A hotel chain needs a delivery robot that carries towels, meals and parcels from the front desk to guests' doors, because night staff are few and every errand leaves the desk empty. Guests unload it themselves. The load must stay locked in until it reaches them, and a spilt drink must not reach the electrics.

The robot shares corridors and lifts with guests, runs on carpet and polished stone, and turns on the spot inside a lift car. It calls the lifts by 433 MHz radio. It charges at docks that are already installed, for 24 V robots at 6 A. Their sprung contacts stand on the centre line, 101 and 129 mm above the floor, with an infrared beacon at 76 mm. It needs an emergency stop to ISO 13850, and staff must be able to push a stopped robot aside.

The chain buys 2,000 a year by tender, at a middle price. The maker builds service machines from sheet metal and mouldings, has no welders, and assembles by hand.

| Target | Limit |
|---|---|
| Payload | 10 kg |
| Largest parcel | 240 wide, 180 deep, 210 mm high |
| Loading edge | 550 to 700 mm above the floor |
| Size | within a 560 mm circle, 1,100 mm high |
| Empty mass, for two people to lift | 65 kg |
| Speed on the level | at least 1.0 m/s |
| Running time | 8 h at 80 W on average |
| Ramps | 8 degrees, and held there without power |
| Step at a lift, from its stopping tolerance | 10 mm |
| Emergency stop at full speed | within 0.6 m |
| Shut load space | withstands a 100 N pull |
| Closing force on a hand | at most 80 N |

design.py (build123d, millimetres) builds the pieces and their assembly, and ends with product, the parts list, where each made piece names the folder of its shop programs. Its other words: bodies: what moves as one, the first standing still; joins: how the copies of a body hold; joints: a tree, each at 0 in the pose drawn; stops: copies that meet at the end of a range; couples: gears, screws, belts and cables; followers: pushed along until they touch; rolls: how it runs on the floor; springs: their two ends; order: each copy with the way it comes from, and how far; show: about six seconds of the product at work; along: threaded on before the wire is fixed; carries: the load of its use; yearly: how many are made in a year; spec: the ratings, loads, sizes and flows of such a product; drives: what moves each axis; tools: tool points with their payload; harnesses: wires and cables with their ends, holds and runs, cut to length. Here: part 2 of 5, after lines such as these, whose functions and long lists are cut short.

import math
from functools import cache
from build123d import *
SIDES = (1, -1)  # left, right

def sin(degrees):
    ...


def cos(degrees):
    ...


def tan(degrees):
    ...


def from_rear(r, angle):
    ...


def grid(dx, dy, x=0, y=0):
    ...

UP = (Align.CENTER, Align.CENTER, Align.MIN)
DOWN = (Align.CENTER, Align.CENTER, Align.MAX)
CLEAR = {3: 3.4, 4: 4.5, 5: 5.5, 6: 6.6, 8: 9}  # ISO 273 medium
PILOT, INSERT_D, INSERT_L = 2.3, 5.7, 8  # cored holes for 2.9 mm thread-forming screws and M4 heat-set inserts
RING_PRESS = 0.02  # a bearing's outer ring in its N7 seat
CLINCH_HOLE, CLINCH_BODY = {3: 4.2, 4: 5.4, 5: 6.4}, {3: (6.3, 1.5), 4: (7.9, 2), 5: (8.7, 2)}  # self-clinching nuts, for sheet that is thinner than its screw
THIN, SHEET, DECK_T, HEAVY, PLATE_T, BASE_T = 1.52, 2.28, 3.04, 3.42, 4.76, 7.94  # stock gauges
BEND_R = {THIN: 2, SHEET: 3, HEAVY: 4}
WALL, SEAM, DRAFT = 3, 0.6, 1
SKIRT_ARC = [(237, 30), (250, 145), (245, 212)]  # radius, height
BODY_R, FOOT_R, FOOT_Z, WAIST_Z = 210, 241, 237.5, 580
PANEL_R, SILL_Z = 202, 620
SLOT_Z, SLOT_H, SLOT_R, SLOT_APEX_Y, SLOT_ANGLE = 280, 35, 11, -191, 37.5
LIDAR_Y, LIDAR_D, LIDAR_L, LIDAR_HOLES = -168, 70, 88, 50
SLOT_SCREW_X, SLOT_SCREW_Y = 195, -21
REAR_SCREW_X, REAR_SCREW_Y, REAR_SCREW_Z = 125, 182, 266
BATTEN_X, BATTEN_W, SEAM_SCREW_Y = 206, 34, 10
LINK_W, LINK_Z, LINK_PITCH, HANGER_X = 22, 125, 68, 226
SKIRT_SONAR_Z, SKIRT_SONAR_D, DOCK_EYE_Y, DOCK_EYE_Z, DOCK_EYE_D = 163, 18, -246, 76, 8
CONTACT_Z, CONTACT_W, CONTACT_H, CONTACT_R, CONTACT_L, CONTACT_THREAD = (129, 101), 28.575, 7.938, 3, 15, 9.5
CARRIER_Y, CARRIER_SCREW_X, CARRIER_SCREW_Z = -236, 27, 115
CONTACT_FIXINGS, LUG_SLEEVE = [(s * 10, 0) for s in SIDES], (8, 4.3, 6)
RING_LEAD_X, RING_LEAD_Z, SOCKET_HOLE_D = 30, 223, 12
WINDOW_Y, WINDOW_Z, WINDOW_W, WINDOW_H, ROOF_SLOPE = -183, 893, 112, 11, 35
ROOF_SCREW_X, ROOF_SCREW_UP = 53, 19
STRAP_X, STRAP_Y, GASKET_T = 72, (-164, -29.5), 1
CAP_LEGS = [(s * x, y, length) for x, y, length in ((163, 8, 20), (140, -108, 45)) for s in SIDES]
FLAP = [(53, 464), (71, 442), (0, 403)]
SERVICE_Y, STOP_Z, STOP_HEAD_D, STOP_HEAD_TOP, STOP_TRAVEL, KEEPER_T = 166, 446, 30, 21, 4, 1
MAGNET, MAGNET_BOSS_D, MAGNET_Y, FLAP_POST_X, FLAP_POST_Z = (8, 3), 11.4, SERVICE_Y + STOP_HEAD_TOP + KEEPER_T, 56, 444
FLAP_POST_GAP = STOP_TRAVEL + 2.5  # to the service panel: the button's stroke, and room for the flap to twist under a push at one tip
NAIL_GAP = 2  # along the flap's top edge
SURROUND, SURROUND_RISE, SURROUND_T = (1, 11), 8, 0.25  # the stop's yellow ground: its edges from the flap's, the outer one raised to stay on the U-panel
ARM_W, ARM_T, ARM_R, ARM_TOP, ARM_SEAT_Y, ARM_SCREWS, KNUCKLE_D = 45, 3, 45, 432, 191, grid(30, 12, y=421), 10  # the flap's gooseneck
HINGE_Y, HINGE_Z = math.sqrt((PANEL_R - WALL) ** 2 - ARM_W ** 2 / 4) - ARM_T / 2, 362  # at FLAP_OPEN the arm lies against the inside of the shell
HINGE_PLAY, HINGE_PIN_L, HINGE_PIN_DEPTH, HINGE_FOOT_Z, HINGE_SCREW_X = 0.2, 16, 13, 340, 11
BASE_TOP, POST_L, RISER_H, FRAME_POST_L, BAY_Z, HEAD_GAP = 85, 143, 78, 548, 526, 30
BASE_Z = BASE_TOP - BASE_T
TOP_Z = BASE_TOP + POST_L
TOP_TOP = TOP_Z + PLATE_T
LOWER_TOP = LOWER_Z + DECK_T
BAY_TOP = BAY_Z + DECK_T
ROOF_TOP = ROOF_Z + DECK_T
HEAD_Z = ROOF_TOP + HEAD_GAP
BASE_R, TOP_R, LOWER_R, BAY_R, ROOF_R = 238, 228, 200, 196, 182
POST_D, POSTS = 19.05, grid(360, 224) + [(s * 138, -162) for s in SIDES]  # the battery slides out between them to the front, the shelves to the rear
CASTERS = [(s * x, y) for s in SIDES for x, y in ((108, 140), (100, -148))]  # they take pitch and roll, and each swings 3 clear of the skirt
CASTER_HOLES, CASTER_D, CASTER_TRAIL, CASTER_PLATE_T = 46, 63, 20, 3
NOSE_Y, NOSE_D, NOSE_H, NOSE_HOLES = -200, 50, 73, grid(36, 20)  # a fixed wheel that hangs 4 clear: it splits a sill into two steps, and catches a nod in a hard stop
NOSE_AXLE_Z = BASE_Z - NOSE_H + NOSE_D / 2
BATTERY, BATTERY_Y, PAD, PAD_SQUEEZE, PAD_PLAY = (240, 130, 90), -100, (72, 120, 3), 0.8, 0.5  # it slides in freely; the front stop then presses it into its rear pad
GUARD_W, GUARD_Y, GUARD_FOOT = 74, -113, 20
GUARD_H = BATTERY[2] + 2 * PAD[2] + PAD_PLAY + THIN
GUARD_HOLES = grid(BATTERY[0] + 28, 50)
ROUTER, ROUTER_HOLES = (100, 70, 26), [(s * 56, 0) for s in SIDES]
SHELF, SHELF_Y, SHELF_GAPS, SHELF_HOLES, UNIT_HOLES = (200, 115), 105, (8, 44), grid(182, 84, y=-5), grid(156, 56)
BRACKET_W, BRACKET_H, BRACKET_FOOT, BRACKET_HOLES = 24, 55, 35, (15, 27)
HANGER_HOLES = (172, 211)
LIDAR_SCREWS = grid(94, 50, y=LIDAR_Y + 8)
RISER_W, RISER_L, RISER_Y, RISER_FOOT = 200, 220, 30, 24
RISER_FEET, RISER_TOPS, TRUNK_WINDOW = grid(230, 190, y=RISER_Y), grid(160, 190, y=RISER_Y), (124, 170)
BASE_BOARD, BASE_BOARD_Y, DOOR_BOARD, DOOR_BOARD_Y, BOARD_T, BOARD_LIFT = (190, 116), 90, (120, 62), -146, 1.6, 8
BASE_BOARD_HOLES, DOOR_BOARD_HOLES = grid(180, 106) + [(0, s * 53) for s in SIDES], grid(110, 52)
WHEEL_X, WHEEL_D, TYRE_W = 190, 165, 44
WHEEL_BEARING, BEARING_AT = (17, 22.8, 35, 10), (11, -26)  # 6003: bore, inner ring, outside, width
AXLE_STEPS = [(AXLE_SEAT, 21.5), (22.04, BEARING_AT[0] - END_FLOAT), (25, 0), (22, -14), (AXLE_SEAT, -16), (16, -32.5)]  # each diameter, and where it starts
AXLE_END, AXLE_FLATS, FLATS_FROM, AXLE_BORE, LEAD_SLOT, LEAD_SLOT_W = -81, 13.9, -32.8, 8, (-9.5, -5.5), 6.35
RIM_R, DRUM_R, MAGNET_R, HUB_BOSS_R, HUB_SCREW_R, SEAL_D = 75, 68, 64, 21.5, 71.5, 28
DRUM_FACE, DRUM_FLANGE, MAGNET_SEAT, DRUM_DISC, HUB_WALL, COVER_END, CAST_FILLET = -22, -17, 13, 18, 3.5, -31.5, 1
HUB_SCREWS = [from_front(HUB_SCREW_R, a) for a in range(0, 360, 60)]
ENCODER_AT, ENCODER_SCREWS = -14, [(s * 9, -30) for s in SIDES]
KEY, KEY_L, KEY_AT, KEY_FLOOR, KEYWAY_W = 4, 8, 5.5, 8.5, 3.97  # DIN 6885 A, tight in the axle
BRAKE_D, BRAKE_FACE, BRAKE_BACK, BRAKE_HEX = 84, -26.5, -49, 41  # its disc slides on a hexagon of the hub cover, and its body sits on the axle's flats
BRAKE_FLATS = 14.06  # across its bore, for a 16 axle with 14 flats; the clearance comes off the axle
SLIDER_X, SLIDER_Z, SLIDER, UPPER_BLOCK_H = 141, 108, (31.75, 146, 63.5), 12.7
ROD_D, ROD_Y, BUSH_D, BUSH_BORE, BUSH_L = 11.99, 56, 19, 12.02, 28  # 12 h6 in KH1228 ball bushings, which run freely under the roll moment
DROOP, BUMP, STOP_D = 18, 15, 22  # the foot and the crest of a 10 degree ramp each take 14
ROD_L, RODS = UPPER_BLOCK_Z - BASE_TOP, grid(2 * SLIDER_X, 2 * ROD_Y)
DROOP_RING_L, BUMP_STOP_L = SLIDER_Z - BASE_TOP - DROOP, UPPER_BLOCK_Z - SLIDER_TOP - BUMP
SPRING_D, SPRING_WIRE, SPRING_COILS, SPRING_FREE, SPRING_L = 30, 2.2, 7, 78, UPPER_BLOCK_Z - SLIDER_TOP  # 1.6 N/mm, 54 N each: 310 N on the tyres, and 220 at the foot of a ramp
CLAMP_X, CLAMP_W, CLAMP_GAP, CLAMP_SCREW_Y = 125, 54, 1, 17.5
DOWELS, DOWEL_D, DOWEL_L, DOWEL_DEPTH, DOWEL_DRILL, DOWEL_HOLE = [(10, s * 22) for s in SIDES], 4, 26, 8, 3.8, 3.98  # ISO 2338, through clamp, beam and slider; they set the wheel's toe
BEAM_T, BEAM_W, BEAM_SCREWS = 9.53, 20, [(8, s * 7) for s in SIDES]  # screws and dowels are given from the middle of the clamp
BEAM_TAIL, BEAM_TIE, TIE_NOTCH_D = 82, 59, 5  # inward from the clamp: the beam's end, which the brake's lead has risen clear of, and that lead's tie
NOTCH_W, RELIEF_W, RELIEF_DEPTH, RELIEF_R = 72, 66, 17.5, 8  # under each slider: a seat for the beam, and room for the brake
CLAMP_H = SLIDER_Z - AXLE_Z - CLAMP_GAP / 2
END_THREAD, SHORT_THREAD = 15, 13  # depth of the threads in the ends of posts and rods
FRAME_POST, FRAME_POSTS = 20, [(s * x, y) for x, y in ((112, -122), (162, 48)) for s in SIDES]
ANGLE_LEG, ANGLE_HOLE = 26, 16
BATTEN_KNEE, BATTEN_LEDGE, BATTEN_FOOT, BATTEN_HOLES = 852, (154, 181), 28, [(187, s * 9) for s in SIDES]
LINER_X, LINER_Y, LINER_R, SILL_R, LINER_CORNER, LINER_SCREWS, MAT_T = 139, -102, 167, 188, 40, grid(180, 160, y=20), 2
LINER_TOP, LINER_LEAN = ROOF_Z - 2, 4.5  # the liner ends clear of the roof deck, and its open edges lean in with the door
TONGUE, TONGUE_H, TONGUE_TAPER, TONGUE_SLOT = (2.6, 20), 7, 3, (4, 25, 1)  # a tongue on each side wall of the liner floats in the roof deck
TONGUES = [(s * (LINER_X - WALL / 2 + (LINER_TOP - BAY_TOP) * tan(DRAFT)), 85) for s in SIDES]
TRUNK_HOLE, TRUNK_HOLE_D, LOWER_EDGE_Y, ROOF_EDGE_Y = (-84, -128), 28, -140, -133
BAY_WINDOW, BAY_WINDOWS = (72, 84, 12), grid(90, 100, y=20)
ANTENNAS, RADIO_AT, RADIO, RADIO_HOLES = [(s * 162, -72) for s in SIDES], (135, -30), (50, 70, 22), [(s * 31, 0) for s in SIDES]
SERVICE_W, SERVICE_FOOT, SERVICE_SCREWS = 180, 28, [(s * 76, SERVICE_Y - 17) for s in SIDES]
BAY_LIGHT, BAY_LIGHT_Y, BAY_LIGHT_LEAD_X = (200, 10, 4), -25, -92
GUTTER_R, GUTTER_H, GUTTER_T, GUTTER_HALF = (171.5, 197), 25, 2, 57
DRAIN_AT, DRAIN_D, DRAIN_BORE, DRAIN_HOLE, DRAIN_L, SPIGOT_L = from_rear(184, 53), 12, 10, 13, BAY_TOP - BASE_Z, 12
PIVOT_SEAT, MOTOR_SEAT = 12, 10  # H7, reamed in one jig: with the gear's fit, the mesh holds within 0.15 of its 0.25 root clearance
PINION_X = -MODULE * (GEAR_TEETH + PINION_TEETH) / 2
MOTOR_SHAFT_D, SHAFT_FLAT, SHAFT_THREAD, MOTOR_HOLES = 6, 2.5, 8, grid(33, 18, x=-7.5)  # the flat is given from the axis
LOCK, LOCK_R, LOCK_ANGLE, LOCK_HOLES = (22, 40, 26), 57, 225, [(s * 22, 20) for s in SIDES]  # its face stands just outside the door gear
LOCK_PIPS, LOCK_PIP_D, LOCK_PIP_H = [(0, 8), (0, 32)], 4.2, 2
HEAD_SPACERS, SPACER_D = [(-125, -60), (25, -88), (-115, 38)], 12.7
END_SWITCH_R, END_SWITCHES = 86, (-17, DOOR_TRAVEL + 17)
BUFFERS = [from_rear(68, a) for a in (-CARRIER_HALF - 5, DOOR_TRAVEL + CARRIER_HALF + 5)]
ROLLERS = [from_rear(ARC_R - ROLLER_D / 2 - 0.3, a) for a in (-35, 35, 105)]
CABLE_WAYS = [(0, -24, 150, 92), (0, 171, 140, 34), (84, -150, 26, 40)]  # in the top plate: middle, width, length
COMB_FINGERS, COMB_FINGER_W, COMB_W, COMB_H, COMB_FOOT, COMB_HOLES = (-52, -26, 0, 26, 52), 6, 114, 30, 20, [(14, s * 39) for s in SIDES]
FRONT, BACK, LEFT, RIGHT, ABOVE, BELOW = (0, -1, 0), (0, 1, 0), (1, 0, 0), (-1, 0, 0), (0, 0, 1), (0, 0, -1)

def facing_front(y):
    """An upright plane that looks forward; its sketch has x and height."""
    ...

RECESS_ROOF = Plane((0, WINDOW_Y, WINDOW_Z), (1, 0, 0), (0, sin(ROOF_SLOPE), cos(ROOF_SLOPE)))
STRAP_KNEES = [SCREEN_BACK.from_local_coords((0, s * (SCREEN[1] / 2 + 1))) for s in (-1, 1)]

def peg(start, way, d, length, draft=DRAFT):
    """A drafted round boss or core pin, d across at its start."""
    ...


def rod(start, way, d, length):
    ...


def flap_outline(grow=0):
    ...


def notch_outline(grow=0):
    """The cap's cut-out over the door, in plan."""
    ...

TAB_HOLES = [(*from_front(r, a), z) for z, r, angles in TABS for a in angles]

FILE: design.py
def make_flap():
    """The stop button's red push plate. It hangs on a level hinge well below it, so a push anywhere on it presses the button:
    13 N along the top, 16 at the tips, 31 at the lowest point. Its posts land on the service panel only once the button is home.
    A magnet keeps it shut on the button's head; pulled by its top edge, it folds down and lies open."""
    posts = [(s * FLAP_POST_X, SERVICE_Y + FLAP_POST_GAP, FLAP_POST_Z) for s in SIDES]
    bosses, seat = [(x, ARM_SEAT_Y, z) for x, z in ARM_SCREWS], (0, MAGNET_Y, STOP_Z)
    with BuildPart() as flap:
        with BuildSketch(facing_front(PANEL_R + 5)):
            add(flap_outline())
            with Locations((0, FLAP[0][1] + SEAM)):
                Rectangle(2 * FLAP[1][0], 2 * NAIL_GAP, mode=Mode.SUBTRACT)
        extrude(amount=35)
        add(rod((0, 0, FOOT_Z), (0, 0, 1), 2 * (PANEL_R - WALL), 300), mode=Mode.SUBTRACT)
        with BuildSketch(Plane((0, MAGNET_Y + 0.6, FLAP_POST_Z), RIGHT, BACK)):  # a rib from post to post
            Rectangle(2 * FLAP_POST_X, 1.5)
        extrude(amount=12, taper=-DRAFT)
        add([peg(at, BACK, 8, 30, 0.6) for at in posts] + [peg(at, BACK, 6.5, 10) for at in bosses] + [peg(seat, BACK, MAGNET_BOSS_D, 13, 0.6)])
        add(rod((0, 0, FOOT_Z), (0, 0, 1), 2 * PANEL_R, 300), mode=Mode.INTERSECT)
        add([peg(at, BACK, 5, 19, -0.6) for at in posts] + [peg(at, BACK, PILOT + 0.1, 8, -0.6) for at in bosses], mode=Mode.SUBTRACT)
        add(rod(seat, BACK, MAGNET[0] + 0.1, MAGNET[1]) + peg(seat, BACK, MAGNET[0] - 1, 11, -0.6), mode=Mode.SUBTRACT)
    return flap.part


def make_stop_surround():
    """Self-adhesive film on the rear shell: with the flap it makes the red on yellow of ISO 13850."""
    with BuildPart() as surround:
        with BuildSketch(facing_front(PANEL_R + 5)):
            with Locations((0, SURROUND_RISE)):
                add(flap_outline(SURROUND[1]))
            add(flap_outline(SURROUND[0]), mode=Mode.SUBTRACT)
        extrude(amount=35)
        add(tube(2 * (PANEL_R + SURROUND_T), 2 * PANEL_R, SILL_Z), mode=Mode.INTERSECT)
    return surround.part


def arm_section():
    """In y and z from the hinge: knuckle, spoke, a neck that swings past the shell's edge, and the flap's seat."""
    reach, seat = ARM_R + ARM_T, ARM_SEAT_Y - HINGE_Y
    with BuildSketch() as section:
        Circle(reach)
        with Locations((seat, -ARM_T / 2)):
            Rectangle(2 * reach, 2 * reach, align=(Align.MAX, Align.MIN), mode=Mode.INTERSECT)
        with Locations((seat, 0)):
            Rectangle(ARM_T, ARM_TOP - HINGE_Z, align=(Align.MAX, Align.MIN))
        Circle(ARM_R, mode=Mode.SUBTRACT)
        Rectangle(ARM_R + 1, ARM_T, align=(Align.MAX, Align.CENTER))
        Circle(KNUCKLE_D / 2)
    return section.sketch


def make_flap_arm():
    with BuildPart() as arm:
        extrude(Plane.YZ * arm_section(), ARM_W / 2, both=True)
        for s in SIDES:
            mouth, inward = (s * ARM_W / 2, 0, 0), (-s, 0, 0)
            add(rod(mouth, inward, DOWEL_HOLE, HINGE_PIN_DEPTH) + drilled_hole(mouth, inward, DOWEL_DRILL, HINGE_PIN_DEPTH + 0.5), mode=Mode.SUBTRACT)
        add([rod((x, ARM_SEAT_Y - HINGE_Y, z - HINGE_Z), FRONT, CLEAR[3], ARM_T) for x, z in ARM_SCREWS], mode=Mode.SUBTRACT)
    return arm.part


HINGE_EYE, HINGE_EYE_R, HINGE_HALF = (HINGE_Z - HINGE_FOOT_Z, HINGE_Y - SERVICE_Y), 6, (ARM_W + SHEET) / 2 + HINGE_PLAY
HINGE_LINE = [(-HINGE_HALF, HINGE_EYE[1] + HINGE_EYE_R + 1), (-HINGE_HALF, SHEET / 2), (HINGE_HALF, SHEET / 2), (HINGE_HALF, HINGE_EYE[1] + HINGE_EYE_R + 1)]


def make_hinge_bracket():
    """A channel on the service panel, whose cheeks rise to the flap's hinge."""
    with BuildPart() as bracket:
        with BuildSketch(Plane.YZ):
            (y, z), half = HINGE_EYE, BRACKET_W / 2
            rim = [(y + HINGE_EYE_R * cos(a), z + HINGE_EYE_R * sin(a)) for a in (-35, 135)]
            Polygon((-half, 0), (half, 0), (half, 9), *rim, (-half, 9), align=None)
            with Locations(HINGE_EYE):
                Circle(HINGE_EYE_R)
                Circle((DOWEL_D + HINGE_PLAY) / 2, mode=Mode.SUBTRACT)
        extrude(amount=ARM_W, both=True)
        add(folded(HINGE_LINE, SHEET, 4 * BRACKET_W), mode=Mode.INTERSECT)
        extrude(holes(CLEAR[4], [(s * HINGE_SCREW_X, 0) for s in SIDES]), SHEET, mode=Mode.SUBTRACT)
    return bracket.part


def blank_plugs(inset=0, z0=0):
    """Plugs that end flush with the skirt, or their hollows."""
    reach = lambda z: SKIRT_ARC[1][0] + CARRIER_Y - (SKIRT_ARC[1][1] - z) ** 2 / 1000 - inset - z0
    with BuildPart() as plugs:
        for z in CONTACT_Z:
            with BuildSketch(Plane.XY.offset(z0)):
                with Locations((0, z - CARRIER_SCREW_Z)):
                    RectangleRounded(CONTACT_W + 0.4 - 2 * inset, CONTACT_H + 0.4 - 2 * inset, CONTACT_R + 0.4 - inset)
            extrude(amount=reach(z), taper=DRAFT)
        add(peg((0, DOCK_EYE_Z - CARRIER_SCREW_Z, z0), ABOVE, DOCK_EYE_D - 0.3 - 2 * inset, reach(DOCK_EYE_Z), -DRAFT))
    return plugs.part


def make_rear_blank():
    """Closes the rear skirt's openings for contacts and dock receiver."""
    with BuildPart() as blank:
        with BuildSketch():
            add(carrier_outline())
            with Locations((0, DOCK_EYE_Z - CARRIER_SCREW_Z + 6)):
                SlotCenterToCenter(12, 14, rotation=90)
        extrude(amount=-WALL)
        add(blank_plugs())
        add(blank_plugs(2, -WALL), mode=Mode.SUBTRACT)
    return blank.part


def carrier_outline():
    with BuildSketch() as outline:
        RectangleRounded(66, 46, 5)
        with Locations(*[(s * CARRIER_SCREW_X, 0) for s in SIDES]):
            Circle(CLEAR[3] / 2, mode=Mode.SUBTRACT)
    return outline.sketch


CONTACT_SEATS = [Pos(0, z - CARRIER_SCREW_Z) for z in CONTACT_Z]


def make_contact_carrier():
    with BuildPart() as carrier:
        with BuildSketch():
            add(carrier_outline())
            add(holes(LUG_SLEEVE[0] + 0.6, plan_of(CONTACT_SEATS, [(0, 0)])), mode=Mode.SUBTRACT)
            add(holes(CLEAR[3], plan_of(CONTACT_SEATS, CONTACT_FIXINGS)), mode=Mode.SUBTRACT)
        extrude(amount=-WALL)
    return carrier.part


def make_charging_contact():
    """Two screws hold it on the carrier. The third clamps the lug to it through a brass sleeve, with no plastic in the stack."""
    with BuildPart() as contact:
        with BuildSketch():
            RectangleRounded(CONTACT_W, CONTACT_H, CONTACT_R)
        extrude(amount=CONTACT_L)
        add(blind_thread((0, 0, 0), ABOVE, 4, CONTACT_THREAD), mode=Mode.SUBTRACT)
        add([blind_thread((x, y, 0), ABOVE, 3, CONTACT_THREAD - 2) for x, y in CONTACT_FIXINGS], mode=Mode.SUBTRACT)
    return contact.part


@cache
def liner_body(inset=0):
    """The bay: a drafted tub whose low back wall turns out into the sill."""
    z0, z1, sill = BAY_TOP + inset, LINER_TOP + 20 * inset, SILL_Z - WALL + inset
    with BuildPart() as tub:
        with BuildSketch(Plane.XY.offset(z0)):
            with Locations((0, LINER_Y + inset)):
                RectangleRounded(2 * (LINER_X - inset), 400, LINER_CORNER - inset, align=(Align.CENTER, Align.MIN))
        extrude(amount=z1 - z0, taper=-DRAFT)
        with BuildSketch(Plane.XZ) as section:
            r, reach = LINER_R - inset, SILL_R + 40 * inset
            Polygon((0, z0 - 1), (r, z0 - 1), (r + 1.6, sill), (reach, sill), (reach - LINER_LEAN, z1), (0, z1), align=None)
            fillet(section.vertices().sort_by_distance((r + 1.6, sill))[0], 2 + inset)
        revolve(axis=Axis.Z, mode=Mode.INTERSECT)
        fillet(tub.faces().sort_by(Axis.Z)[0].edges(), 8 - inset)
    return tub.part


def make_liner():
    with BuildPart() as liner:
        add(liner_body())
        add(liner_body(WALL), mode=Mode.SUBTRACT)
        with BuildSketch(Plane.XY.offset(LINER_TOP)):  # the tongues keep the side walls out of the door's way when the load leans on them
            with Locations(*TONGUES):
                Rectangle(*TONGUE)
        extrude(amount=TONGUE_H, taper=TONGUE_TAPER)
        fillet(liner.edges(Select.LAST).filter_by(Axis.X).group_by(Axis.Z)[0], WALL / 2)
        add([countersunk((x, y, BAY_TOP + WALL), BELOW, 3, WALL) for x, y in LINER_SCREWS], mode=Mode.SUBTRACT)
    return liner.part


def gutter_body(inset=0):
    """A drafted trough under the door's lower edge."""
    r0, r1, height = GUTTER_R[0] + inset, GUTTER_R[1] - inset, GUTTER_H + inset
    lean = (height - inset) * tan(DRAFT)
    with BuildPart() as body:
        with BuildSketch(Plane.XY.offset(inset - 1)):
            with Locations((0, inset / sin(GUTTER_HALF))):
                Polygon((0, 0), from_rear(400, GUTTER_HALF), from_rear(400, -GUTTER_HALF), align=None)
        extrude(amount=height + 2, dir=ABOVE, taper=-DRAFT)
        add(turned([(r0, inset), (r1, inset), (r1 + lean, height), (r0 - lean, height)]), mode=Mode.INTERSECT)
        chamfer(body.edges().group_by(Axis.Z)[0], GUTTER_T - 0.6 * inset)
    return body.part


def drain_bore():
    return peg((*DRAIN_AT, -SPIGOT_L), ABOVE, DRAIN_BORE - 3.8, SPIGOT_L + GUTTER_T, 0.5)


def make_gutter():
    """Catches what is spilt between the sill and the shell, and leads it into the drain. Two roller posts hold it down."""
    with BuildPart() as gutter:
        add(gutter_body())
        add(peg((*DRAIN_AT, 0), BELOW, DRAIN_BORE - 0.04, SPIGOT_L, -0.5))
        add([gutter_body(GUTTER_T), drain_bore()], mode=Mode.SUBTRACT)
        extrude(holes(CLEAR[4], ROLLERS[:2]), GUTTER_T, mode=Mode.SUBTRACT)
    return gutter.part


def make_drain_tube():
    return tube(DRAIN_D, DRAIN_BORE, DRAIN_L)


def make_mat():
    margin = 9
    with BuildPart() as mat:
        with BuildSketch():
            with Locations((0, LINER_Y + margin)):
                RectangleRounded(2 * (LINER_X - margin), 400, LINER_CORNER - margin, align=(Align.CENTER, Align.MIN))
            Circle(LINER_R - margin, mode=Mode.INTERSECT)
        extrude(amount=MAT_T)
    return mat.part


# ---------------------------------------------------------------- holes and sections that many pieces share

PITCH = {2.5: 0.45, 3: 0.5, 4: 0.7, 5: 0.8, 6: 1, 8: 1.25}
TAP_DRILL = {2.5: 2.05, 3: 2.5, 4: 3.3, 5: 4.2, 6: 5, 8: 6.8}


def holes(d, points):
    with BuildSketch() as pattern:
        with Locations(*points):
            Circle(d / 2)
    return pattern.sketch


def drilled_hole(start, way, d, depth):
    """With the drill's 118 degree point."""
    return rod(start, way, d, depth) + Solid.make_cone(d / 2, 0, d / 2 / tan(59), Plane(Vector(start) + Vector(way) * depth, z_dir=way))


def blind_thread(start, way, size, depth):
    """Drawn at the major diameter, and drilled three pitches deeper."""
    return rod(start, way, size, depth) + drilled_hole(start, way, TAP_DRILL[size], depth + 3 * PITCH[size])


def countersunk(start, way, size, depth):
    """For ISO 10642."""
    return rod(start, way, CLEAR[size], depth) + Solid.make_cone(1.12 * size, size / 2, 0.62 * size, Plane(start, z_dir=way))


def folded(line, t, width):
    """Sheet that is bent along a middle line in the XZ plane, its width along y."""
    with BuildPart() as sheet:
        with BuildSketch(Plane.XZ):
            with BuildLine():
                FilletPolyline(*line, radius=BEND_R[t] + t / 2)
            trace(line_width=t)
        extrude(amount=width / 2, both=True)
    return sheet.part


def angle_line(foot, height, t):
    """An angle whose outer corner is the origin; the foot lies along +x."""
    return [(t / 2, height), (t / 2, t / 2), (foot, t / 2)]


def hat_line(width, height, foot, t):
    x, z0, z1 = (width - t) / 2, t / 2, height - t / 2
    return [(-width / 2 - foot, z0), (-x, z0), (-x, z1), (x, z1), (x, z0), (width / 2 + foot, z0)]


def turned(profile, roots=()):
    """Radius and height, turned about z. roots: the corners that a casting has rounded."""
    with BuildPart() as part:
        with BuildSketch(Plane.XZ) as section:
            Polygon(*profile, align=None)
            if roots:
                fillet([section.vertices().sort_by_distance(root)[0] for root in roots], CAST_FILLET)
        revolve(axis=Axis.Z)
    return part.part


def tube(outside, bore, length, z=0):
    return turned([(bore / 2, z), (outside / 2, z), (outside / 2, z + length), (bore / 2, z + length)])


def standoff(profile, size, depth):
    """A post with this outline from its top down, tapped at both ends."""
    length = profile[0][1]
    with BuildPart() as post:
        add(turned([(0, length), *profile, (0, 0)]))
        add([blind_thread((0, 0, 0), ABOVE, size, depth), blind_thread((0, 0, length), BELOW, size, depth)], mode=Mode.SUBTRACT)
    return post.part


def plan_of(places, points):
    """Where points of a piece lie in the plan, for each of its places."""
    return [tuple((place * Pos(*point)).position)[:2] for place in places for point in points]


# ---------------------------------------------------------------- chassis

BRACKET_FEET = [(x, 0) for x in BRACKET_HOLES]
BATTERY_STOPS = [Pos(0, BATTERY_Y + s * BATTERY[1] / 2 + pad, BASE_TOP) * Rot(0, 0, 90 * s) for s, pad in zip(SIDES, (PAD[2] - PAD_SQUEEZE, 0))]
SHELL_BRACKETS = [Pos(s * SLOT_SCREW_X, SLOT_SCREW_Y, TOP_TOP) * Rot(0, 0, 90) for s in SIDES] + [Pos(s * REAR_SCREW_X, REAR_SCREW_Y, TOP_TOP) * Rot(0, 0, -90) for s in SIDES]
COMBS = [Pos(x, y + long / 2, TOP_TOP) * Rot(0, 0, 90) for x, y, _, long in CABLE_WAYS[:2]]
BOTH_WAYS = [Rot(0, 0, 0), Rot(0, 0, 180)]
CASTER_SCREWS = [at for x, y in CASTERS for at in grid(CASTER_HOLES, CASTER_HOLES, x, y)]
BRACKET_LINE = angle_line(BRACKET_FOOT, BRACKET_H, SHEET)
COMB_LINE = angle_line(COMB_FOOT, COMB_H, THIN)
HANGER_LINE = angle_line(HANGER_X - HANGER_HOLES[0] + 9, TOP_Z - LINK_Z + LINK_PITCH / 2 + 10, SHEET)
GUARD_LINE = hat_line(BATTERY[0] + 2 * THIN + 1.6, GUARD_H, GUARD_FOOT, THIN)
RISER_LINE = hat_line(RISER_W, RISER_H, RISER_FOOT, SHEET)

def make_bottom_plate():
    with BuildPart() as plate:
        with BuildSketch():
            Circle(BASE_R)
            for inner, wide, r in ((WHEEL_X - 34, WHEEL_D + 12, 10), (WHEEL_X + BRAKE_BACK - 3, BRAKE_D + 5, 4), (CLAMP_X - 19, CLAMP_W + 24, 5), (60, 28, 10)):  # wheel, brake, axle clamp, motor lead
                with Locations(*[(s * (inner + 60), 0) for s in SIDES]):
                    RectangleRounded(120, wide, r, mode=Mode.SUBTRACT)
            with Locations((0, -BASE_R), (0, BASE_R)):
                RectangleRounded(80, 42, 8, mode=Mode.SUBTRACT)
            add(holes(CLEAR[6], POSTS + RODS), mode=Mode.SUBTRACT)
            add(holes(6, CASTER_SCREWS), mode=Mode.SUBTRACT)
            add(holes(DRAIN_HOLE, [DRAIN_AT]), mode=Mode.SUBTRACT)
            add(holes(5, plan_of([Pos(0, SHELF_Y)], SHELF_HOLES) + plan_of([Pos(0, NOSE_Y)], NOSE_HOLES)), mode=Mode.SUBTRACT)
            add(holes(4, plan_of([Pos(0, GUARD_Y)], GUARD_HOLES) + plan_of(BATTERY_STOPS, BRACKET_FEET) + plan_of(BOTH_WAYS, TAB_HOLES[2:])), mode=Mode.SUBTRACT)
        extrude(amount=BASE_T)
    return plate.part


def make_top_plate():
    with BuildPart() as plate:
        with BuildSketch():
            Circle(TOP_R)
            for x, y, wide, long in CABLE_WAYS:
                with Locations((x, y)):
                    RectangleRounded(wide, long, 12, mode=Mode.SUBTRACT)
            add(holes(CLEAR[6], POSTS + [(s * SLIDER_X, 0) for s in SIDES]), mode=Mode.SUBTRACT)
            add(holes(9, grid(LIDAR_HOLES, LIDAR_HOLES, y=LIDAR_Y)), mode=Mode.SUBTRACT)
            SlotArc(Edge.make_line(*plan_of(BATTERY_STOPS[1:], BRACKET_FEET)), 12, mode=Mode.SUBTRACT)  # a driver reaches the battery stop's screws through it
            add(holes(CLEAR[4], [(s * x, 0) for s in SIDES for x in HANGER_HOLES]), mode=Mode.SUBTRACT)
            add(holes(5, RISER_FEET), mode=Mode.SUBTRACT)
            add(holes(DRAIN_HOLE, [DRAIN_AT]), mode=Mode.SUBTRACT)
            add(holes(4, LIDAR_SCREWS + plan_of(SHELL_BRACKETS, BRACKET_FEET) + plan_of(BOTH_WAYS, TAB_HOLES[:2])), mode=Mode.SUBTRACT)
            add(holes(3, plan_of([Pos(0, BASE_BOARD_Y)], BASE_BOARD_HOLES) + plan_of(COMBS, COMB_HOLES)), mode=Mode.SUBTRACT)
        extrude(amount=PLATE_T)
    return plate.part


def make_chassis_post():
    return standoff([(POST_D / 2, POST_L), (POST_D / 2, 0)], 6, END_THREAD)


def make_bracket():
    """One angle serves as battery stop and as fixing for the front and the rear shell."""
    with BuildPart() as bracket:
        add(folded(BRACKET_LINE, SHEET, BRACKET_W))
        extrude(holes(CLEAR[4], BRACKET_FEET), SHEET, mode=Mode.SUBTRACT)
        add([rod((0, 0, z - TOP_TOP), LEFT, d, SHEET) for z, d in ((SLOT_Z, CLINCH_HOLE[4]), (REAR_SCREW_Z, CLEAR[4]))], mode=Mode.SUBTRACT)
    return bracket.part


def make_hanger():
    with BuildPart() as hanger:
        add(folded(HANGER_LINE, SHEET, BRACKET_W))
        extrude(holes(CLINCH_HOLE[4], [(HANGER_X - x, 0) for x in HANGER_HOLES]), SHEET, mode=Mode.SUBTRACT)
        extrude(holes(CLEAR[5], [(HANGER_X - SLOT_SCREW_X, SLOT_SCREW_Y + y) for y in BRACKET_HOLES]), SHEET, mode=Mode.SUBTRACT)  # room for the tips of the bracket's screws
        add([rod((0, 0, TOP_Z - LINK_Z + s * LINK_PITCH / 2), LEFT, CLINCH_HOLE[4], SHEET) for s in SIDES], mode=Mode.SUBTRACT)
    return hanger.part


def make_cable_comb():
    """Stands at the edge of a cable way; each lead is tied to a finger."""
    with BuildPart() as comb:
        add(folded(COMB_LINE, THIN, COMB_W))
        with BuildSketch(Plane.YZ):
            gap = COMB_FINGERS[1] - COMB_FINGERS[0] - COMB_FINGER_W
            with Locations((0, COMB_H - 12)), GridLocations(gap + COMB_FINGER_W, 0, len(COMB_FINGERS) + 1, 1):
                RectangleRounded(gap, 16, 1.5)
                Rectangle(gap - 4, COMB_H, align=(Align.CENTER, Align.MIN))
        with BuildSketch():
            add(holes(CLEAR[3], COMB_HOLES))
            with Locations((COMB_FOOT, 0)):
                RectangleRounded(28, 14, 4)
        extrude(amount=THIN, mode=Mode.SUBTRACT)
    return comb.part


def make_battery_guard():
    """A tunnel that the battery slides into from the front; the router stands on it."""
    with BuildPart() as guard:
        add(folded(GUARD_LINE, THIN, GUARD_W))
        extrude(holes(CLEAR[4], GUARD_HOLES), THIN, mode=Mode.SUBTRACT)
        extrude(holes(CLINCH_HOLE[3], ROUTER_HOLES), GUARD_H, mode=Mode.SUBTRACT)
    return guard.part


def make_battery_pad():
    with BuildPart() as pad:
        with BuildSketch():
            RectangleRounded(*PAD[:2], 5)
        extrude(amount=PAD[2])
    return pad.part


def make_shelf():
    with BuildPart() as shelf:
        with BuildSketch():
            RectangleRounded(*SHELF, 6)
            add(holes(CLEAR[5], SHELF_HOLES), mode=Mode.SUBTRACT)
            add(holes(CLINCH_HOLE[3], UNIT_HOLES), mode=Mode.SUBTRACT)
        extrude(amount=THIN)
    return shelf.part


SHELF_TUBE = (9.525, 5.525)


def make_short_spacer():
    return tube(*SHELF_TUBE, SHELF_GAPS[0])


def make_long_spacer():
    return tube(*SHELF_TUBE, SHELF_GAPS[1])


def make_lidar_plate():
    with BuildPart() as plate:
        with BuildSketch():
            RectangleRounded(110, LIDAR_L + 2, 6)
            add(holes(CLEAR[3], grid(LIDAR_HOLES, LIDAR_HOLES)), mode=Mode.SUBTRACT)
            add(holes(CLEAR[4], [(x, y - LIDAR_Y) for x, y in LIDAR_SCREWS]), mode=Mode.SUBTRACT)
        extrude(amount=PLATE_T)
    return plate.part


def make_riser():
    with BuildPart() as riser:
        add(folded(RISER_LINE, SHEET, RISER_L))
        with BuildSketch():
            RectangleRounded(*TRUNK_WINDOW, 15)
            add(holes(CLEAR[5], [(x, y - RISER_Y) for x, y in RISER_FEET]))
            add(holes(CLINCH_HOLE[5], [(x, y - RISER_Y) for x, y in RISER_TOPS]))
        extrude(amount=RISER_H, mode=Mode.SUBTRACT)
    return riser.part


def bare_board(size, mounting_holes):
    with BuildPart() as board:
        with BuildSketch():
            Rectangle(*size)
            add(holes(3.2, mounting_holes), mode=Mode.SUBTRACT)
        extrude(amount=BOARD_T)
    return board.part


def make_base_board():
    return bare_board(BASE_BOARD, BASE_BOARD_HOLES)


def make_door_board():
    return bare_board(DOOR_BOARD, DOOR_BOARD_HOLES)


# ---------------------------------------------------------------- hub wheels and suspension

def axle_profile(stock=None):
    """From the outer end inward, with a lead-in where a part is pushed on; the turned blank has stock on some steps."""
    ends, lead, points = [z for _, z in AXLE_STEPS[1:]] + [AXLE_END], 0.4, []
    for k, ((d, z0), z1) in enumerate(zip(AXLE_STEPS, ends)):
        more = (stock or {}).get(k, 0)
        r, slope = d / 2 + more, lead + more
        points += [(r - slope, z0), (r, z0 - slope)] if k < 2 else [(r, z0)]
        points += [(r, z1 + slope)] if k > 3 else [(r, z1)]
    return points + [(r - lead, AXLE_END)]


def parallel_key(width=KEY, length=KEY_L):
    with BuildPart() as key:
        with BuildSketch(facing_front(KEY_FLOOR)):
            with Locations((0, KEY_AT)):
                SlotOverall(length, width, rotation=90)
        extrude(amount=-KEY)
    return key.part


def make_axle():
    with BuildPart() as axle:
        add(turned([(0, AXLE_STEPS[0][1]), *axle_profile(), (0, AXLE_END)]))
        add(drilled_hole((0, 0, AXLE_END), ABOVE, AXLE_BORE, LEAD_SLOT[1] - AXLE_END), mode=Mode.SUBTRACT)
        with BuildSketch(Plane.XZ):  # the leads come up out of the bore
            with Locations((0, sum(LEAD_SLOT) / 2)):
                SlotCenterToCenter(LEAD_SLOT[1] - LEAD_SLOT[0], LEAD_SLOT_W, rotation=90)
        extrude(amount=-15, mode=Mode.SUBTRACT)
        add(parallel_key(KEYWAY_W, KEY_L + 0.2), mode=Mode.SUBTRACT)
        with Locations(*[(0, s * (AXLE_FLATS / 2 + 5), FLATS_FROM) for s in SIDES]):
            Box(20, 10, FLATS_FROM - AXLE_END, align=DOWN, mode=Mode.SUBTRACT)
    return axle.part


def drum_profile(stock=0):
    """The drum's section; the casting has this stock on its seats."""
    face, seat, bearing = DRUM_FACE - stock, MAGNET_R - stock, (WHEEL_BEARING[2] - RING_PRESS) / 2 - stock
    mouth, floor, outer = BEARING_AT[0], BEARING_AT[0] + WHEEL_BEARING[3], DRUM_DISC + HUB_WALL
    lead = lambda r, z: [(r, z)] if stock else [(r, z + 0.5), (r + 0.5, z)]
    return [(RIM_R, face), (RIM_R - 0.2, DRUM_FLANGE), (DRUM_R, DRUM_FLANGE), (DRUM_R - 0.7, outer - 1.5), (DRUM_R - 2.2, outer), (HUB_BOSS_R + 1, outer), (HUB_BOSS_R - 3, floor + 4.5), (0, floor + 4.5),
            (0, floor + 1.5), (14, floor + 1.5), (14.5, floor - stock), (bearing - stock * 0.8, floor - stock), *lead(bearing, mouth), (HUB_BOSS_R - 0.6, mouth), (HUB_BOSS_R, DRUM_DISC),
            (MAGNET_R - 2.3, DRUM_DISC), (MAGNET_R - 2, MAGNET_SEAT - stock), (seat - stock * 1.6, MAGNET_SEAT - stock), *lead(seat, face)]


DRUM_ROOTS = [(DRUM_R, DRUM_FLANGE), (HUB_BOSS_R, DRUM_DISC + HUB_WALL), (14, 23), (HUB_BOSS_R, DRUM_DISC), (MAGNET_R - 2, DRUM_DISC)]
COVER_ROOTS = [(MAGNET_R - 4, DRUM_FACE), (HUB_BOSS_R, DRUM_FACE)]


def make_drum():
    with BuildPart() as drum:
        add(turned(drum_profile(), DRUM_ROOTS))
        add([rod((x, y, DRUM_FACE), ABOVE, 3, DRUM_FLANGE - DRUM_FACE) for x, y in HUB_SCREWS], mode=Mode.SUBTRACT)
    return drum.part


def cover_profile(stock=0):
    back, floor, mouth = DRUM_FACE - HUB_WALL, BEARING_AT[1], BEARING_AT[1] + WHEEL_BEARING[3]
    spigot, bearing, seal = MAGNET_R - 0.03 + stock, (WHEEL_BEARING[2] - RING_PRESS) / 2 - stock, SEAL_D / 2 - stock
    return [(RIM_R + stock * 0.6, back), (RIM_R + stock, DRUM_FACE + stock), (spigot + stock / 3, DRUM_FACE + stock), *([(spigot, DRUM_FACE + 3)] if stock else [(spigot, DRUM_FACE + 2.5), (spigot - 0.5, DRUM_FACE + 3)]),
            (MAGNET_R - 3, DRUM_FACE + 3), (MAGNET_R - 3.4, DRUM_FACE), (HUB_BOSS_R, DRUM_FACE), (HUB_BOSS_R - 0.4, mouth),
            *([(bearing, mouth)] if stock else [(bearing + 0.5, mouth), (bearing, mouth - 0.5)]), (bearing - stock * 0.8, floor + stock), (seal, floor + stock),
            (seal - stock * 0.6, COVER_END), (HUB_BOSS_R - 4, COVER_END), (HUB_BOSS_R - 2, back)]


def brake_hexagon(grow=0):
    with BuildSketch(Plane.XY.offset(DRUM_FACE - HUB_WALL)) as outline:
        RegularPolygon(BRAKE_HEX / 2 + grow, 6, major_radius=False)
        fillet(outline.vertices(), 3)
    return outline.sketch


def cover_body(stock=0):
    """With the hexagon that turns the brake's disc."""
    with BuildPart() as body:
        extrude(brake_hexagon(), DRUM_FACE - HUB_WALL - COVER_END, dir=BELOW, taper=1.5)
        Cylinder(HUB_BOSS_R - 4.5, -3 * COVER_END, mode=Mode.SUBTRACT)
        add(rod((0, 0, BEARING_AT[1]), ABOVE, WHEEL_BEARING[2] + 1, HUB_WALL), mode=Mode.SUBTRACT)
        add(turned(cover_profile(stock), COVER_ROOTS))
        back = body.faces().filter_by(lambda face: face.normal_at().Z < -0.99).sort_by(SortBy.AREA)[-1]
        fillet(back.inner_wires()[0].edges(), CAST_FILLET)
    return body.part


def make_hub_cover():
    with BuildPart() as cover:
        add(cover_body())
        add([rod((x, y, DRUM_FACE), BELOW, CLEAR[3], HUB_WALL) for x, y in HUB_SCREWS], mode=Mode.SUBTRACT)
    return cover.part


def make_tyre():
    half, r, bond = TYRE_W / 2, WHEEL_D / 2, 0.05
    with BuildPart() as tyre:
        with BuildSketch(Plane.XZ) as section:
            Polygon((RIM_R + 0.3, -half), (r, -half), (r, half), (DRUM_R - 0.74 + bond, half), (DRUM_R + bond, DRUM_FLANGE), (RIM_R + 0.1, DRUM_FLANGE), align=None)
            fillet(section.vertices().group_by(Axis.X)[-1], 6)
            fillet(section.vertices().sort_by_distance(DRUM_ROOTS[0])[0], CAST_FILLET)
        revolve(axis=Axis.Z)
    return tyre.part


def make_stator():
    """Laminations with 27 teeth and their winding heads, on a web with a hub and a seat for the encoder."""
    with BuildPart() as stator:
        add(turned([(11, 0), (17, 0), (17, 3), (34, 3), (34, -10), (56.5, -10), (56.5, 12), (34, 12), (34, 7), (17, 7), (17, 10), (11, 10)]))
        with PolarLocations(55, 27):
            Box(8, 2.4, 30, mode=Mode.SUBTRACT)
        with Locations((0, 0, 1)), PolarLocations(46, 27, 180 / 27):
            Box(11, 8.6, 30)
        with Locations((0, KEY_FLOOR + KEY / 2 + 0.3)):
            Box(KEY + 0.03, KEY, 10, align=UP, mode=Mode.SUBTRACT)
        with Locations((0, -29.5, ENCODER_AT)):
            Box(26, 8, 18, align=UP)
        add([rod((x, y, ENCODER_AT), ABOVE, 2.5, 7) for x, y in ENCODER_SCREWS], mode=Mode.SUBTRACT)
    return stator.part


def make_magnet_ring():
    with BuildPart() as ring:
        add(tube(2 * MAGNET_R - 0.06, 114, 24, MAGNET_SEAT - 24))
        with PolarLocations(57, 30):
            Box(6, 1.2, 60, mode=Mode.SUBTRACT)
    return ring.part


def make_wheel_brake():
    """Magnet body, springs, armature and pressure plate as one."""
    r, plate, armature = BRAKE_D / 2, BRAKE_FACE - 1.5, FLATS_FROM
    with BuildPart() as brake:
        add(turned([(0, BRAKE_BACK), (r - 1, BRAKE_BACK), (r, BRAKE_BACK + 1), (r, BRAKE_FACE), (27, BRAKE_FACE), (27, plate), (r - 3, plate), (r - 3, armature), (0, armature)]))
        with BuildSketch():
            Circle(AXLE_STEPS[-1][0] / 2 + 0.03)
            Rectangle(BRAKE_D, BRAKE_FLATS, mode=Mode.INTERSECT)
        extrude(amount=BRAKE_BACK, mode=Mode.SUBTRACT)
    return brake.part


def make_brake_disc():
    r, lining, back = BRAKE_D / 2 - 4, BRAKE_FACE - 1.6, FLATS_FROM + 0.1
    with BuildPart() as disc:
        add(turned([(0, back), (r, back), (r, lining), (26, lining), (26, BRAKE_FACE), (0, BRAKE_FACE)]))
        extrude(brake_hexagon(0.1), 10, dir=BELOW, mode=Mode.SUBTRACT)
    return disc.part


def make_encoder_head():
    with BuildPart() as head:
        with BuildSketch(Plane.XY.offset(ENCODER_AT)):
            with Locations((0, -27)):
                RectangleRounded(26, 15, 2)
            add(holes(2.8, ENCODER_SCREWS), mode=Mode.SUBTRACT)
        extrude(amount=-1.2)
    return head.part


def make_encoder_ring():
    bore, top = HUB_BOSS_R + 0.03, DRUM_FACE + 5.8
    return turned([(bore + CAST_FILLET, DRUM_FACE), (26, DRUM_FACE), (26, top), (bore, top), (bore, DRUM_FACE + CAST_FILLET)])


def make_shaft_seal():
    return turned([(8.5, COVER_END), (SEAL_D / 2 + 0.1, COVER_END), (SEAL_D / 2 + 0.1, COVER_END + 5), (12.5, COVER_END + 5), (12.5, COVER_END + 1.5), (10, COVER_END + 1.5), (10, COVER_END + 4), (8.5, COVER_END + 4)])


def make_lead_grommet():
    r = AXLE_BORE / 2 + 0.15
    return turned([(2.2, AXLE_END - 2), (6, AXLE_END - 2), (6, AXLE_END), (r, AXLE_END), (r, AXLE_END + 6), (2.2, AXLE_END + 6)])


def inner_ring(bearing):
    return tube(bearing[1], bearing[0], bearing[3])


def outer_ring(bearing):
    with BuildPart() as ring:
        add(tube(bearing[2], bearing[1] + 0.5, bearing[3]))
        chamfer(ring.edges().filter_by(GeomType.CIRCLE).group_by(SortBy.RADIUS)[-1], 0.3)
    return ring.part


SLIDER_DOWELS, SLIDER_SCREWS = (plan_of([Pos(CLAMP_X - SLIDER_X, 0)], points) for points in (DOWELS, BEAM_SCREWS))
CLAMPS = [way * Pos(CLAMP_X, 0) for way in BOTH_WAYS]


def make_slider():
    with BuildPart() as slider:
        Box(*SLIDER, align=UP)
        extrude(holes(BUSH_D, [(0, s * ROD_Y) for s in SIDES]), SLIDER[2], mode=Mode.SUBTRACT)
        chamfer(slider.edges().filter_by(GeomType.CIRCLE), 0.5)
        Box(SLIDER[0], NOTCH_W, BEAM_T, align=UP, mode=Mode.SUBTRACT)
        with BuildSketch():
            RectangleRounded(SLIDER[0], RELIEF_W, RELIEF_R, align=(Align.MIN, Align.CENTER))
        extrude(amount=RELIEF_DEPTH, mode=Mode.SUBTRACT)
        extrude(holes(CLEAR[6], SLIDER_SCREWS), SLIDER[2], mode=Mode.SUBTRACT)
        depth = BEAM_T + DOWEL_DEPTH
        add([rod((x, y, 0), ABOVE, DOWEL_HOLE, depth) + drilled_hole((x, y, 0), ABOVE, 3.57, depth + 0.5) for x, y in SLIDER_DOWELS], mode=Mode.SUBTRACT)
    return slider.part


def make_axle_beam():
    """Joins one axle's clamp to its slider, so that each wheel rises and falls by itself. Its tail carries the brake's lead."""
    with BuildPart() as beam:
        with BuildSketch() as outline:
            Rectangle(SLIDER[0], CLAMP_W)
            with Locations((0, -CLAMP_W / 2)):
                Rectangle(BEAM_TAIL, BEAM_W, align=(Align.MAX, Align.MIN))
            fillet(outline.vertices().group_by(Axis.Y)[1].sort_by(Axis.X)[-1], 8)
            add(holes(TIE_NOTCH_D, [(-BEAM_TIE, y - CLAMP_W / 2) for y in (0, BEAM_W)]), mode=Mode.SUBTRACT)
            for d, points in ((8, [(0, s * CLAMP_SCREW_Y) for s in SIDES]), (6, BEAM_SCREWS), (DOWEL_HOLE, DOWELS)):
                add(holes(d, points), mode=Mode.SUBTRACT)
        extrude(amount=BEAM_T)
    return beam.part


def make_upper_block():
    with BuildPart() as block:
        Box(*SLIDER[:2], UPPER_BLOCK_H, align=UP)
        add([countersunk((0, s * ROD_Y, UPPER_BLOCK_H), BELOW, 6, UPPER_BLOCK_H) for s in SIDES], mode=Mode.SUBTRACT)
        Hole(6 / 2)
    return block.part


CLAMP_FLOOR, CLAMP_GROOVE = CLAMP_H + CLAMP_GAP / 2 - AXLE_FLATS / 2, AXLE_STEPS[-1][0] + 0.1
CLAMP_HALF = [(CLAMP_W / 2, 0), (CLAMP_W / 2, CLAMP_H), (CLAMP_GROOVE / 2, CLAMP_H), (CLAMP_GROOVE / 2, CLAMP_FLOOR + 3), (CLAMP_GROOVE / 2 - 3, CLAMP_FLOOR)]
CLAMP_SECTION = CLAMP_HALF + [(-y, z) for y, z in CLAMP_HALF[::-1]]


def make_axle_clamp():
    """Two of these squeeze the axle's flats between the floors of their grooves. At 20 N m on the screws the bridge bears 150 MPa."""
    with BuildPart() as clamp:
        with BuildSketch(Plane.YZ):
            Polygon(*CLAMP_SECTION, align=None)
        extrude(amount=SLIDER[0] / 2, both=True)
        extrude(holes(CLEAR[8], [(0, s * CLAMP_SCREW_Y) for s in SIDES]), CLAMP_H, mode=Mode.SUBTRACT)
        extrude(holes(DOWEL_HOLE, DOWELS), CLAMP_H, mode=Mode.SUBTRACT)
    return clamp.part


def make_dowel(length):
    with BuildPart() as dowel:
        Cylinder(DOWEL_D / 2, length, align=UP)
        chamfer(dowel.edges().filter_by(GeomType.CIRCLE), 0.4)
    return dowel.part


def make_guide_rod():
    """Bought as a ground shaft with tapped ends."""
    with BuildPart() as guide:
        Cylinder(ROD_D / 2, ROD_L, align=UP)
        chamfer(guide.edges().filter_by(GeomType.CIRCLE), 0.5)
        add([blind_thread((0, 0, 0), ABOVE, 6, END_THREAD), blind_thread((0, 0, ROD_L), BELOW, 6, END_THREAD)], mode=Mode.SUBTRACT)
    return guide.part


def make_spring():
    return tube(SPRING_D, SPRING_D - 2 * SPRING_WIRE, SPRING_L)


STOP_BORE = 11.6  # grips the rod


def make_bump_stop():
    return tube(STOP_D, STOP_BORE, BUMP_STOP_L)


def make_droop_ring():
    return tube(STOP_D, STOP_BORE, DROOP_RING_L)


def make_caster_plate():
    with BuildPart() as plate:
        with BuildSketch(Plane.XY.offset(BASE_Z)):
            RectangleRounded(60, 60, 6)
            add(holes(CLEAR[6], grid(CASTER_HOLES, CASTER_HOLES)), mode=Mode.SUBTRACT)
        extrude(amount=-CASTER_PLATE_T)
        add(turned([(0, BASE_Z - 1), (21, BASE_Z - 1), (21, 72), (5, 72), (5, 67.9), (9, 67.9), (9, 66), (0, 66)]))
    return plate.part


def make_caster_fork():
    axle = (CASTER_TRAIL, CASTER_D / 2)
    with BuildPart() as fork:
        with BuildSketch(Plane.YZ):
            Polygon((-15, 69), (axle[0] - 8, axle[1] - 4), (axle[0] + 9, axle[1]), (15, 69), align=None)
            with Locations(axle):
                Circle(9)
        extrude(amount=16, both=True)
        Box(27, 100, 2 * 69, mode=Mode.SUBTRACT)
        add(tube(45, 10.1, 3.95, 68))
        add(rod((-17, *axle), LEFT, 8, 34))
    return fork.part


def make_caster_wheel():
    with BuildPart() as wheel:
        add(rod((-13.2, CASTER_TRAIL, CASTER_D / 2), LEFT, CASTER_D, 26.4))
        fillet(wheel.edges().filter_by(GeomType.CIRCLE), 7)
        add(rod((-14, CASTER_TRAIL, CASTER_D / 2), LEFT, 8.1, 28), mode=Mode.SUBTRACT)
    return wheel.part


def make_nose_fork():
    with BuildPart() as fork:
        with BuildSketch(Plane.YZ):
            Polygon((-18, BASE_Z), (-7, NOSE_AXLE_Z), (7, NOSE_AXLE_Z), (18, BASE_Z), align=None)
            with Locations((0, NOSE_AXLE_Z)):
                Circle(7)
        extrude(amount=11.5, both=True)
        Box(19, 40, BASE_Z, align=UP, mode=Mode.SUBTRACT)
        with BuildSketch(Plane.XY.offset(BASE_Z)):
            RectangleRounded(50, 36, 5)
            add(holes(CLEAR[5], NOSE_HOLES), mode=Mode.SUBTRACT)
        extrude(amount=-CASTER_PLATE_T)
        add(rod((-12.5, 0, NOSE_AXLE_Z), LEFT, 6, 25))
    return fork.part


def make_nose_wheel():
    with BuildPart() as wheel:
        add(rod((-9.2, 0, NOSE_AXLE_Z), LEFT, NOSE_D, 18.4))
        fillet(wheel.edges().filter_by(GeomType.CIRCLE), 6)
        add(rod((-10, 0, NOSE_AXLE_Z), LEFT, 6.1, 20), mode=Mode.SUBTRACT)
    return wheel.part


# ---------------------------------------------------------------- upper frame

DECK_ANGLES = [Plane((x, y - FRAME_POST / 2, BAY_Z), FRONT, BELOW).location for x, y in FRAME_POSTS]
END_SWITCH_PLACES = [Rot(0, 0, -a) * Pos(0, END_SWITCH_R, ROOF_TOP) * Rot(0, 0, turn) for a, turn in zip(END_SWITCHES, (180, 0))]
END_SWITCH_HOLE = (13, 0)
LOCK_SEAT = Rot(0, 0, -LOCK_ANGLE) * Pos(0, LOCK_R, ROOF_TOP)
ANGLE_LINE = angle_line(ANGLE_LEG, ANGLE_LEG, SHEET)
BATTEN_LINE = [(BATTEN_X - x, HEAD_Z - HEAVY / 2 - BAY_TOP) for x in BATTEN_LEDGE] + angle_line(BATTEN_FOOT, BATTEN_KNEE - BAY_TOP, HEAVY)
SERVICE_H = BAY_Z - LOWER_TOP
SERVICE_LINE = [(SERVICE_FOOT, SERVICE_H - SHEET / 2), *angle_line(SERVICE_FOOT, SERVICE_H - SHEET / 2, SHEET)]
CAMERA_SEAT = RECESS_ROOF.offset(WALL + HEAVY)
CAMERA_EAR_X, CAMERA_FEET = 64, [(s * 45, -119) for s in SIDES]
TEE_SLOT = [(10, -9), (10, -3), (8.2, -3), (8.2, -5.5), (6.7, -5.5), (4, -2.8), (4, 2.8), (6.7, 5.5), (8.2, 5.5), (8.2, 3), (10, 3), (10, 9)]
FRAME_POST_SECTION = [(x * cos(a) - y * sin(a), x * sin(a) + y * cos(a)) for a in range(0, 360, 90) for x, y in TEE_SLOT]
ALONG_Y = Rot(0, 0, 90)  # for bent pieces whose section lies in the robot's YZ plane


def camera_bracket_line():
    tip, z = CAMERA_SEAT.offset(-HEAVY / 2).from_local_coords((0, -ROOF_SCREW_UP - 5)), ROOF_TOP + HEAVY / 2
    return [(tip.Y, tip.Z), (tip.Y + (tip.Z - z) / tan(ROOF_SLOPE), z), (CAMERA_FEET[0][1] + 9, z)]


def strap_line():
    front, rear = [(knee.Y, knee.Z - THIN / 2) for knee in STRAP_KNEES]
    return [(STRAP_Y[0] - 5, front[1]), front, rear, (STRAP_Y[1] + 5, rear[1])]


def make_lower_deck():
    with BuildPart() as deck:
        with BuildSketch():
            Circle(LOWER_R)
            with Locations((0, LOWER_EDGE_Y)):
                Rectangle(2 * LOWER_R, LOWER_R, align=(Align.CENTER, Align.MAX), mode=Mode.SUBTRACT)
            with Locations((0, RISER_Y)):
                RectangleRounded(*TRUNK_WINDOW, 15, mode=Mode.SUBTRACT)
            add(holes(CLEAR[5], RISER_TOPS + FRAME_POSTS), mode=Mode.SUBTRACT)
            add(holes(DRAIN_HOLE, [DRAIN_AT]), mode=Mode.SUBTRACT)
            add(holes(CLINCH_HOLE[4], SERVICE_SCREWS), mode=Mode.SUBTRACT)
            add(holes(3, plan_of([Pos(*RADIO_AT)], RADIO_HOLES)), mode=Mode.SUBTRACT)
        extrude(amount=DECK_T)
    return deck.part


def make_bay_deck():
    with BuildPart() as deck:
        with BuildSketch():
            Circle(BAY_R)
            with Locations(*FRAME_POSTS):
                RectangleRounded(FRAME_POST + 0.6, FRAME_POST + 0.6, 1.5, mode=Mode.SUBTRACT)
            with Locations(*BAY_WINDOWS):  # under the liner's floor, to save weight high up
                RectangleRounded(*BAY_WINDOW, mode=Mode.SUBTRACT)
            add(holes(TRUNK_HOLE_D, [TRUNK_HOLE]), mode=Mode.SUBTRACT)
            add(holes(8.4, ANTENNAS), mode=Mode.SUBTRACT)
            add(holes(DRAIN_HOLE, [DRAIN_AT]), mode=Mode.SUBTRACT)
            add(holes(CLEAR[5], plan_of(DECK_ANGLES, [(ANGLE_HOLE, 0)])), mode=Mode.SUBTRACT)
            add(holes(CLEAR[4], ROLLERS + SERVICE_SCREWS), mode=Mode.SUBTRACT)
            add(holes(CLINCH_HOLE[4], plan_of(BOTH_WAYS, BATTEN_HOLES)), mode=Mode.SUBTRACT)
            add(holes(3, LINER_SCREWS + plan_of([Pos(0, DOOR_BOARD_Y)], DOOR_BOARD_HOLES)), mode=Mode.SUBTRACT)
        extrude(amount=DECK_T)
    return deck.part

def make_roof_deck():
    with BuildPart() as deck:
        with BuildSketch():
            Circle(ROOF_R)
            with Locations((0, ROOF_EDGE_Y - 50)):
                Rectangle(400, 100, mode=Mode.SUBTRACT)
            add(notch_outline(2), mode=Mode.SUBTRACT)
            with Locations(*[(s * ROOF_R, 0) for s in SIDES]):  # the way past the battens' ledges, and to the cap's screws
                RectangleRounded(2 * (ROOF_R - BATTEN_LEDGE[0] + 3), BATTEN_W + 4, 3, mode=Mode.SUBTRACT)
            with Locations(*TONGUES):
                RectangleRounded(*TONGUE_SLOT, mode=Mode.SUBTRACT)
            add(holes(20, [(x, y) for x, y, _ in CAP_LEGS[2:]]), mode=Mode.SUBTRACT)
            add(holes(SOCKET_HOLE_D, [(BAY_LIGHT_LEAD_X, BAY_LIGHT_Y)]), mode=Mode.SUBTRACT)
            add(holes(CLEAR[6], [(0, 0)]), mode=Mode.SUBTRACT)
            add(holes(CLEAR[5], FRAME_POSTS + HEAD_SPACERS), mode=Mode.SUBTRACT)
            add(holes(CLEAR[4], plan_of([LOCK_SEAT], LOCK_PIPS)), mode=Mode.SUBTRACT)
            add(holes(CLINCH_HOLE[4], CAMERA_FEET + BUFFERS + plan_of([LOCK_SEAT], LOCK_HOLES)), mode=Mode.SUBTRACT)
            add(holes(CLINCH_HOLE[3], plan_of(END_SWITCH_PLACES, [END_SWITCH_HOLE])), mode=Mode.SUBTRACT)
        extrude(amount=DECK_T)
    return deck.part


def make_head_plate():
    with BuildPart() as plate:
        with BuildSketch() as outline:
            half = [(105, -100), (125, -120), (145, -120), (176, -30), (176, 22), (140, 50)]
            Polygon(*half, *[(-x, y) for x, y in half[::-1]], align=None)
            fillet(outline.vertices(), 8)
            add(holes(PIVOT_SEAT, [(0, 0)]), mode=Mode.SUBTRACT)
            add(holes(MOTOR_SEAT, [(PINION_X, 0)]), mode=Mode.SUBTRACT)
            add(holes(CLEAR[5], HEAD_SPACERS), mode=Mode.SUBTRACT)
            add(holes(CLEAR[4], [(x, y) for x, y, _ in CAP_LEGS]), mode=Mode.SUBTRACT)
            add(holes(CLEAR[3], plan_of([Pos(PINION_X, 0)], MOTOR_HOLES)), mode=Mode.SUBTRACT)
        extrude(amount=DECK_T)
    return plate.part
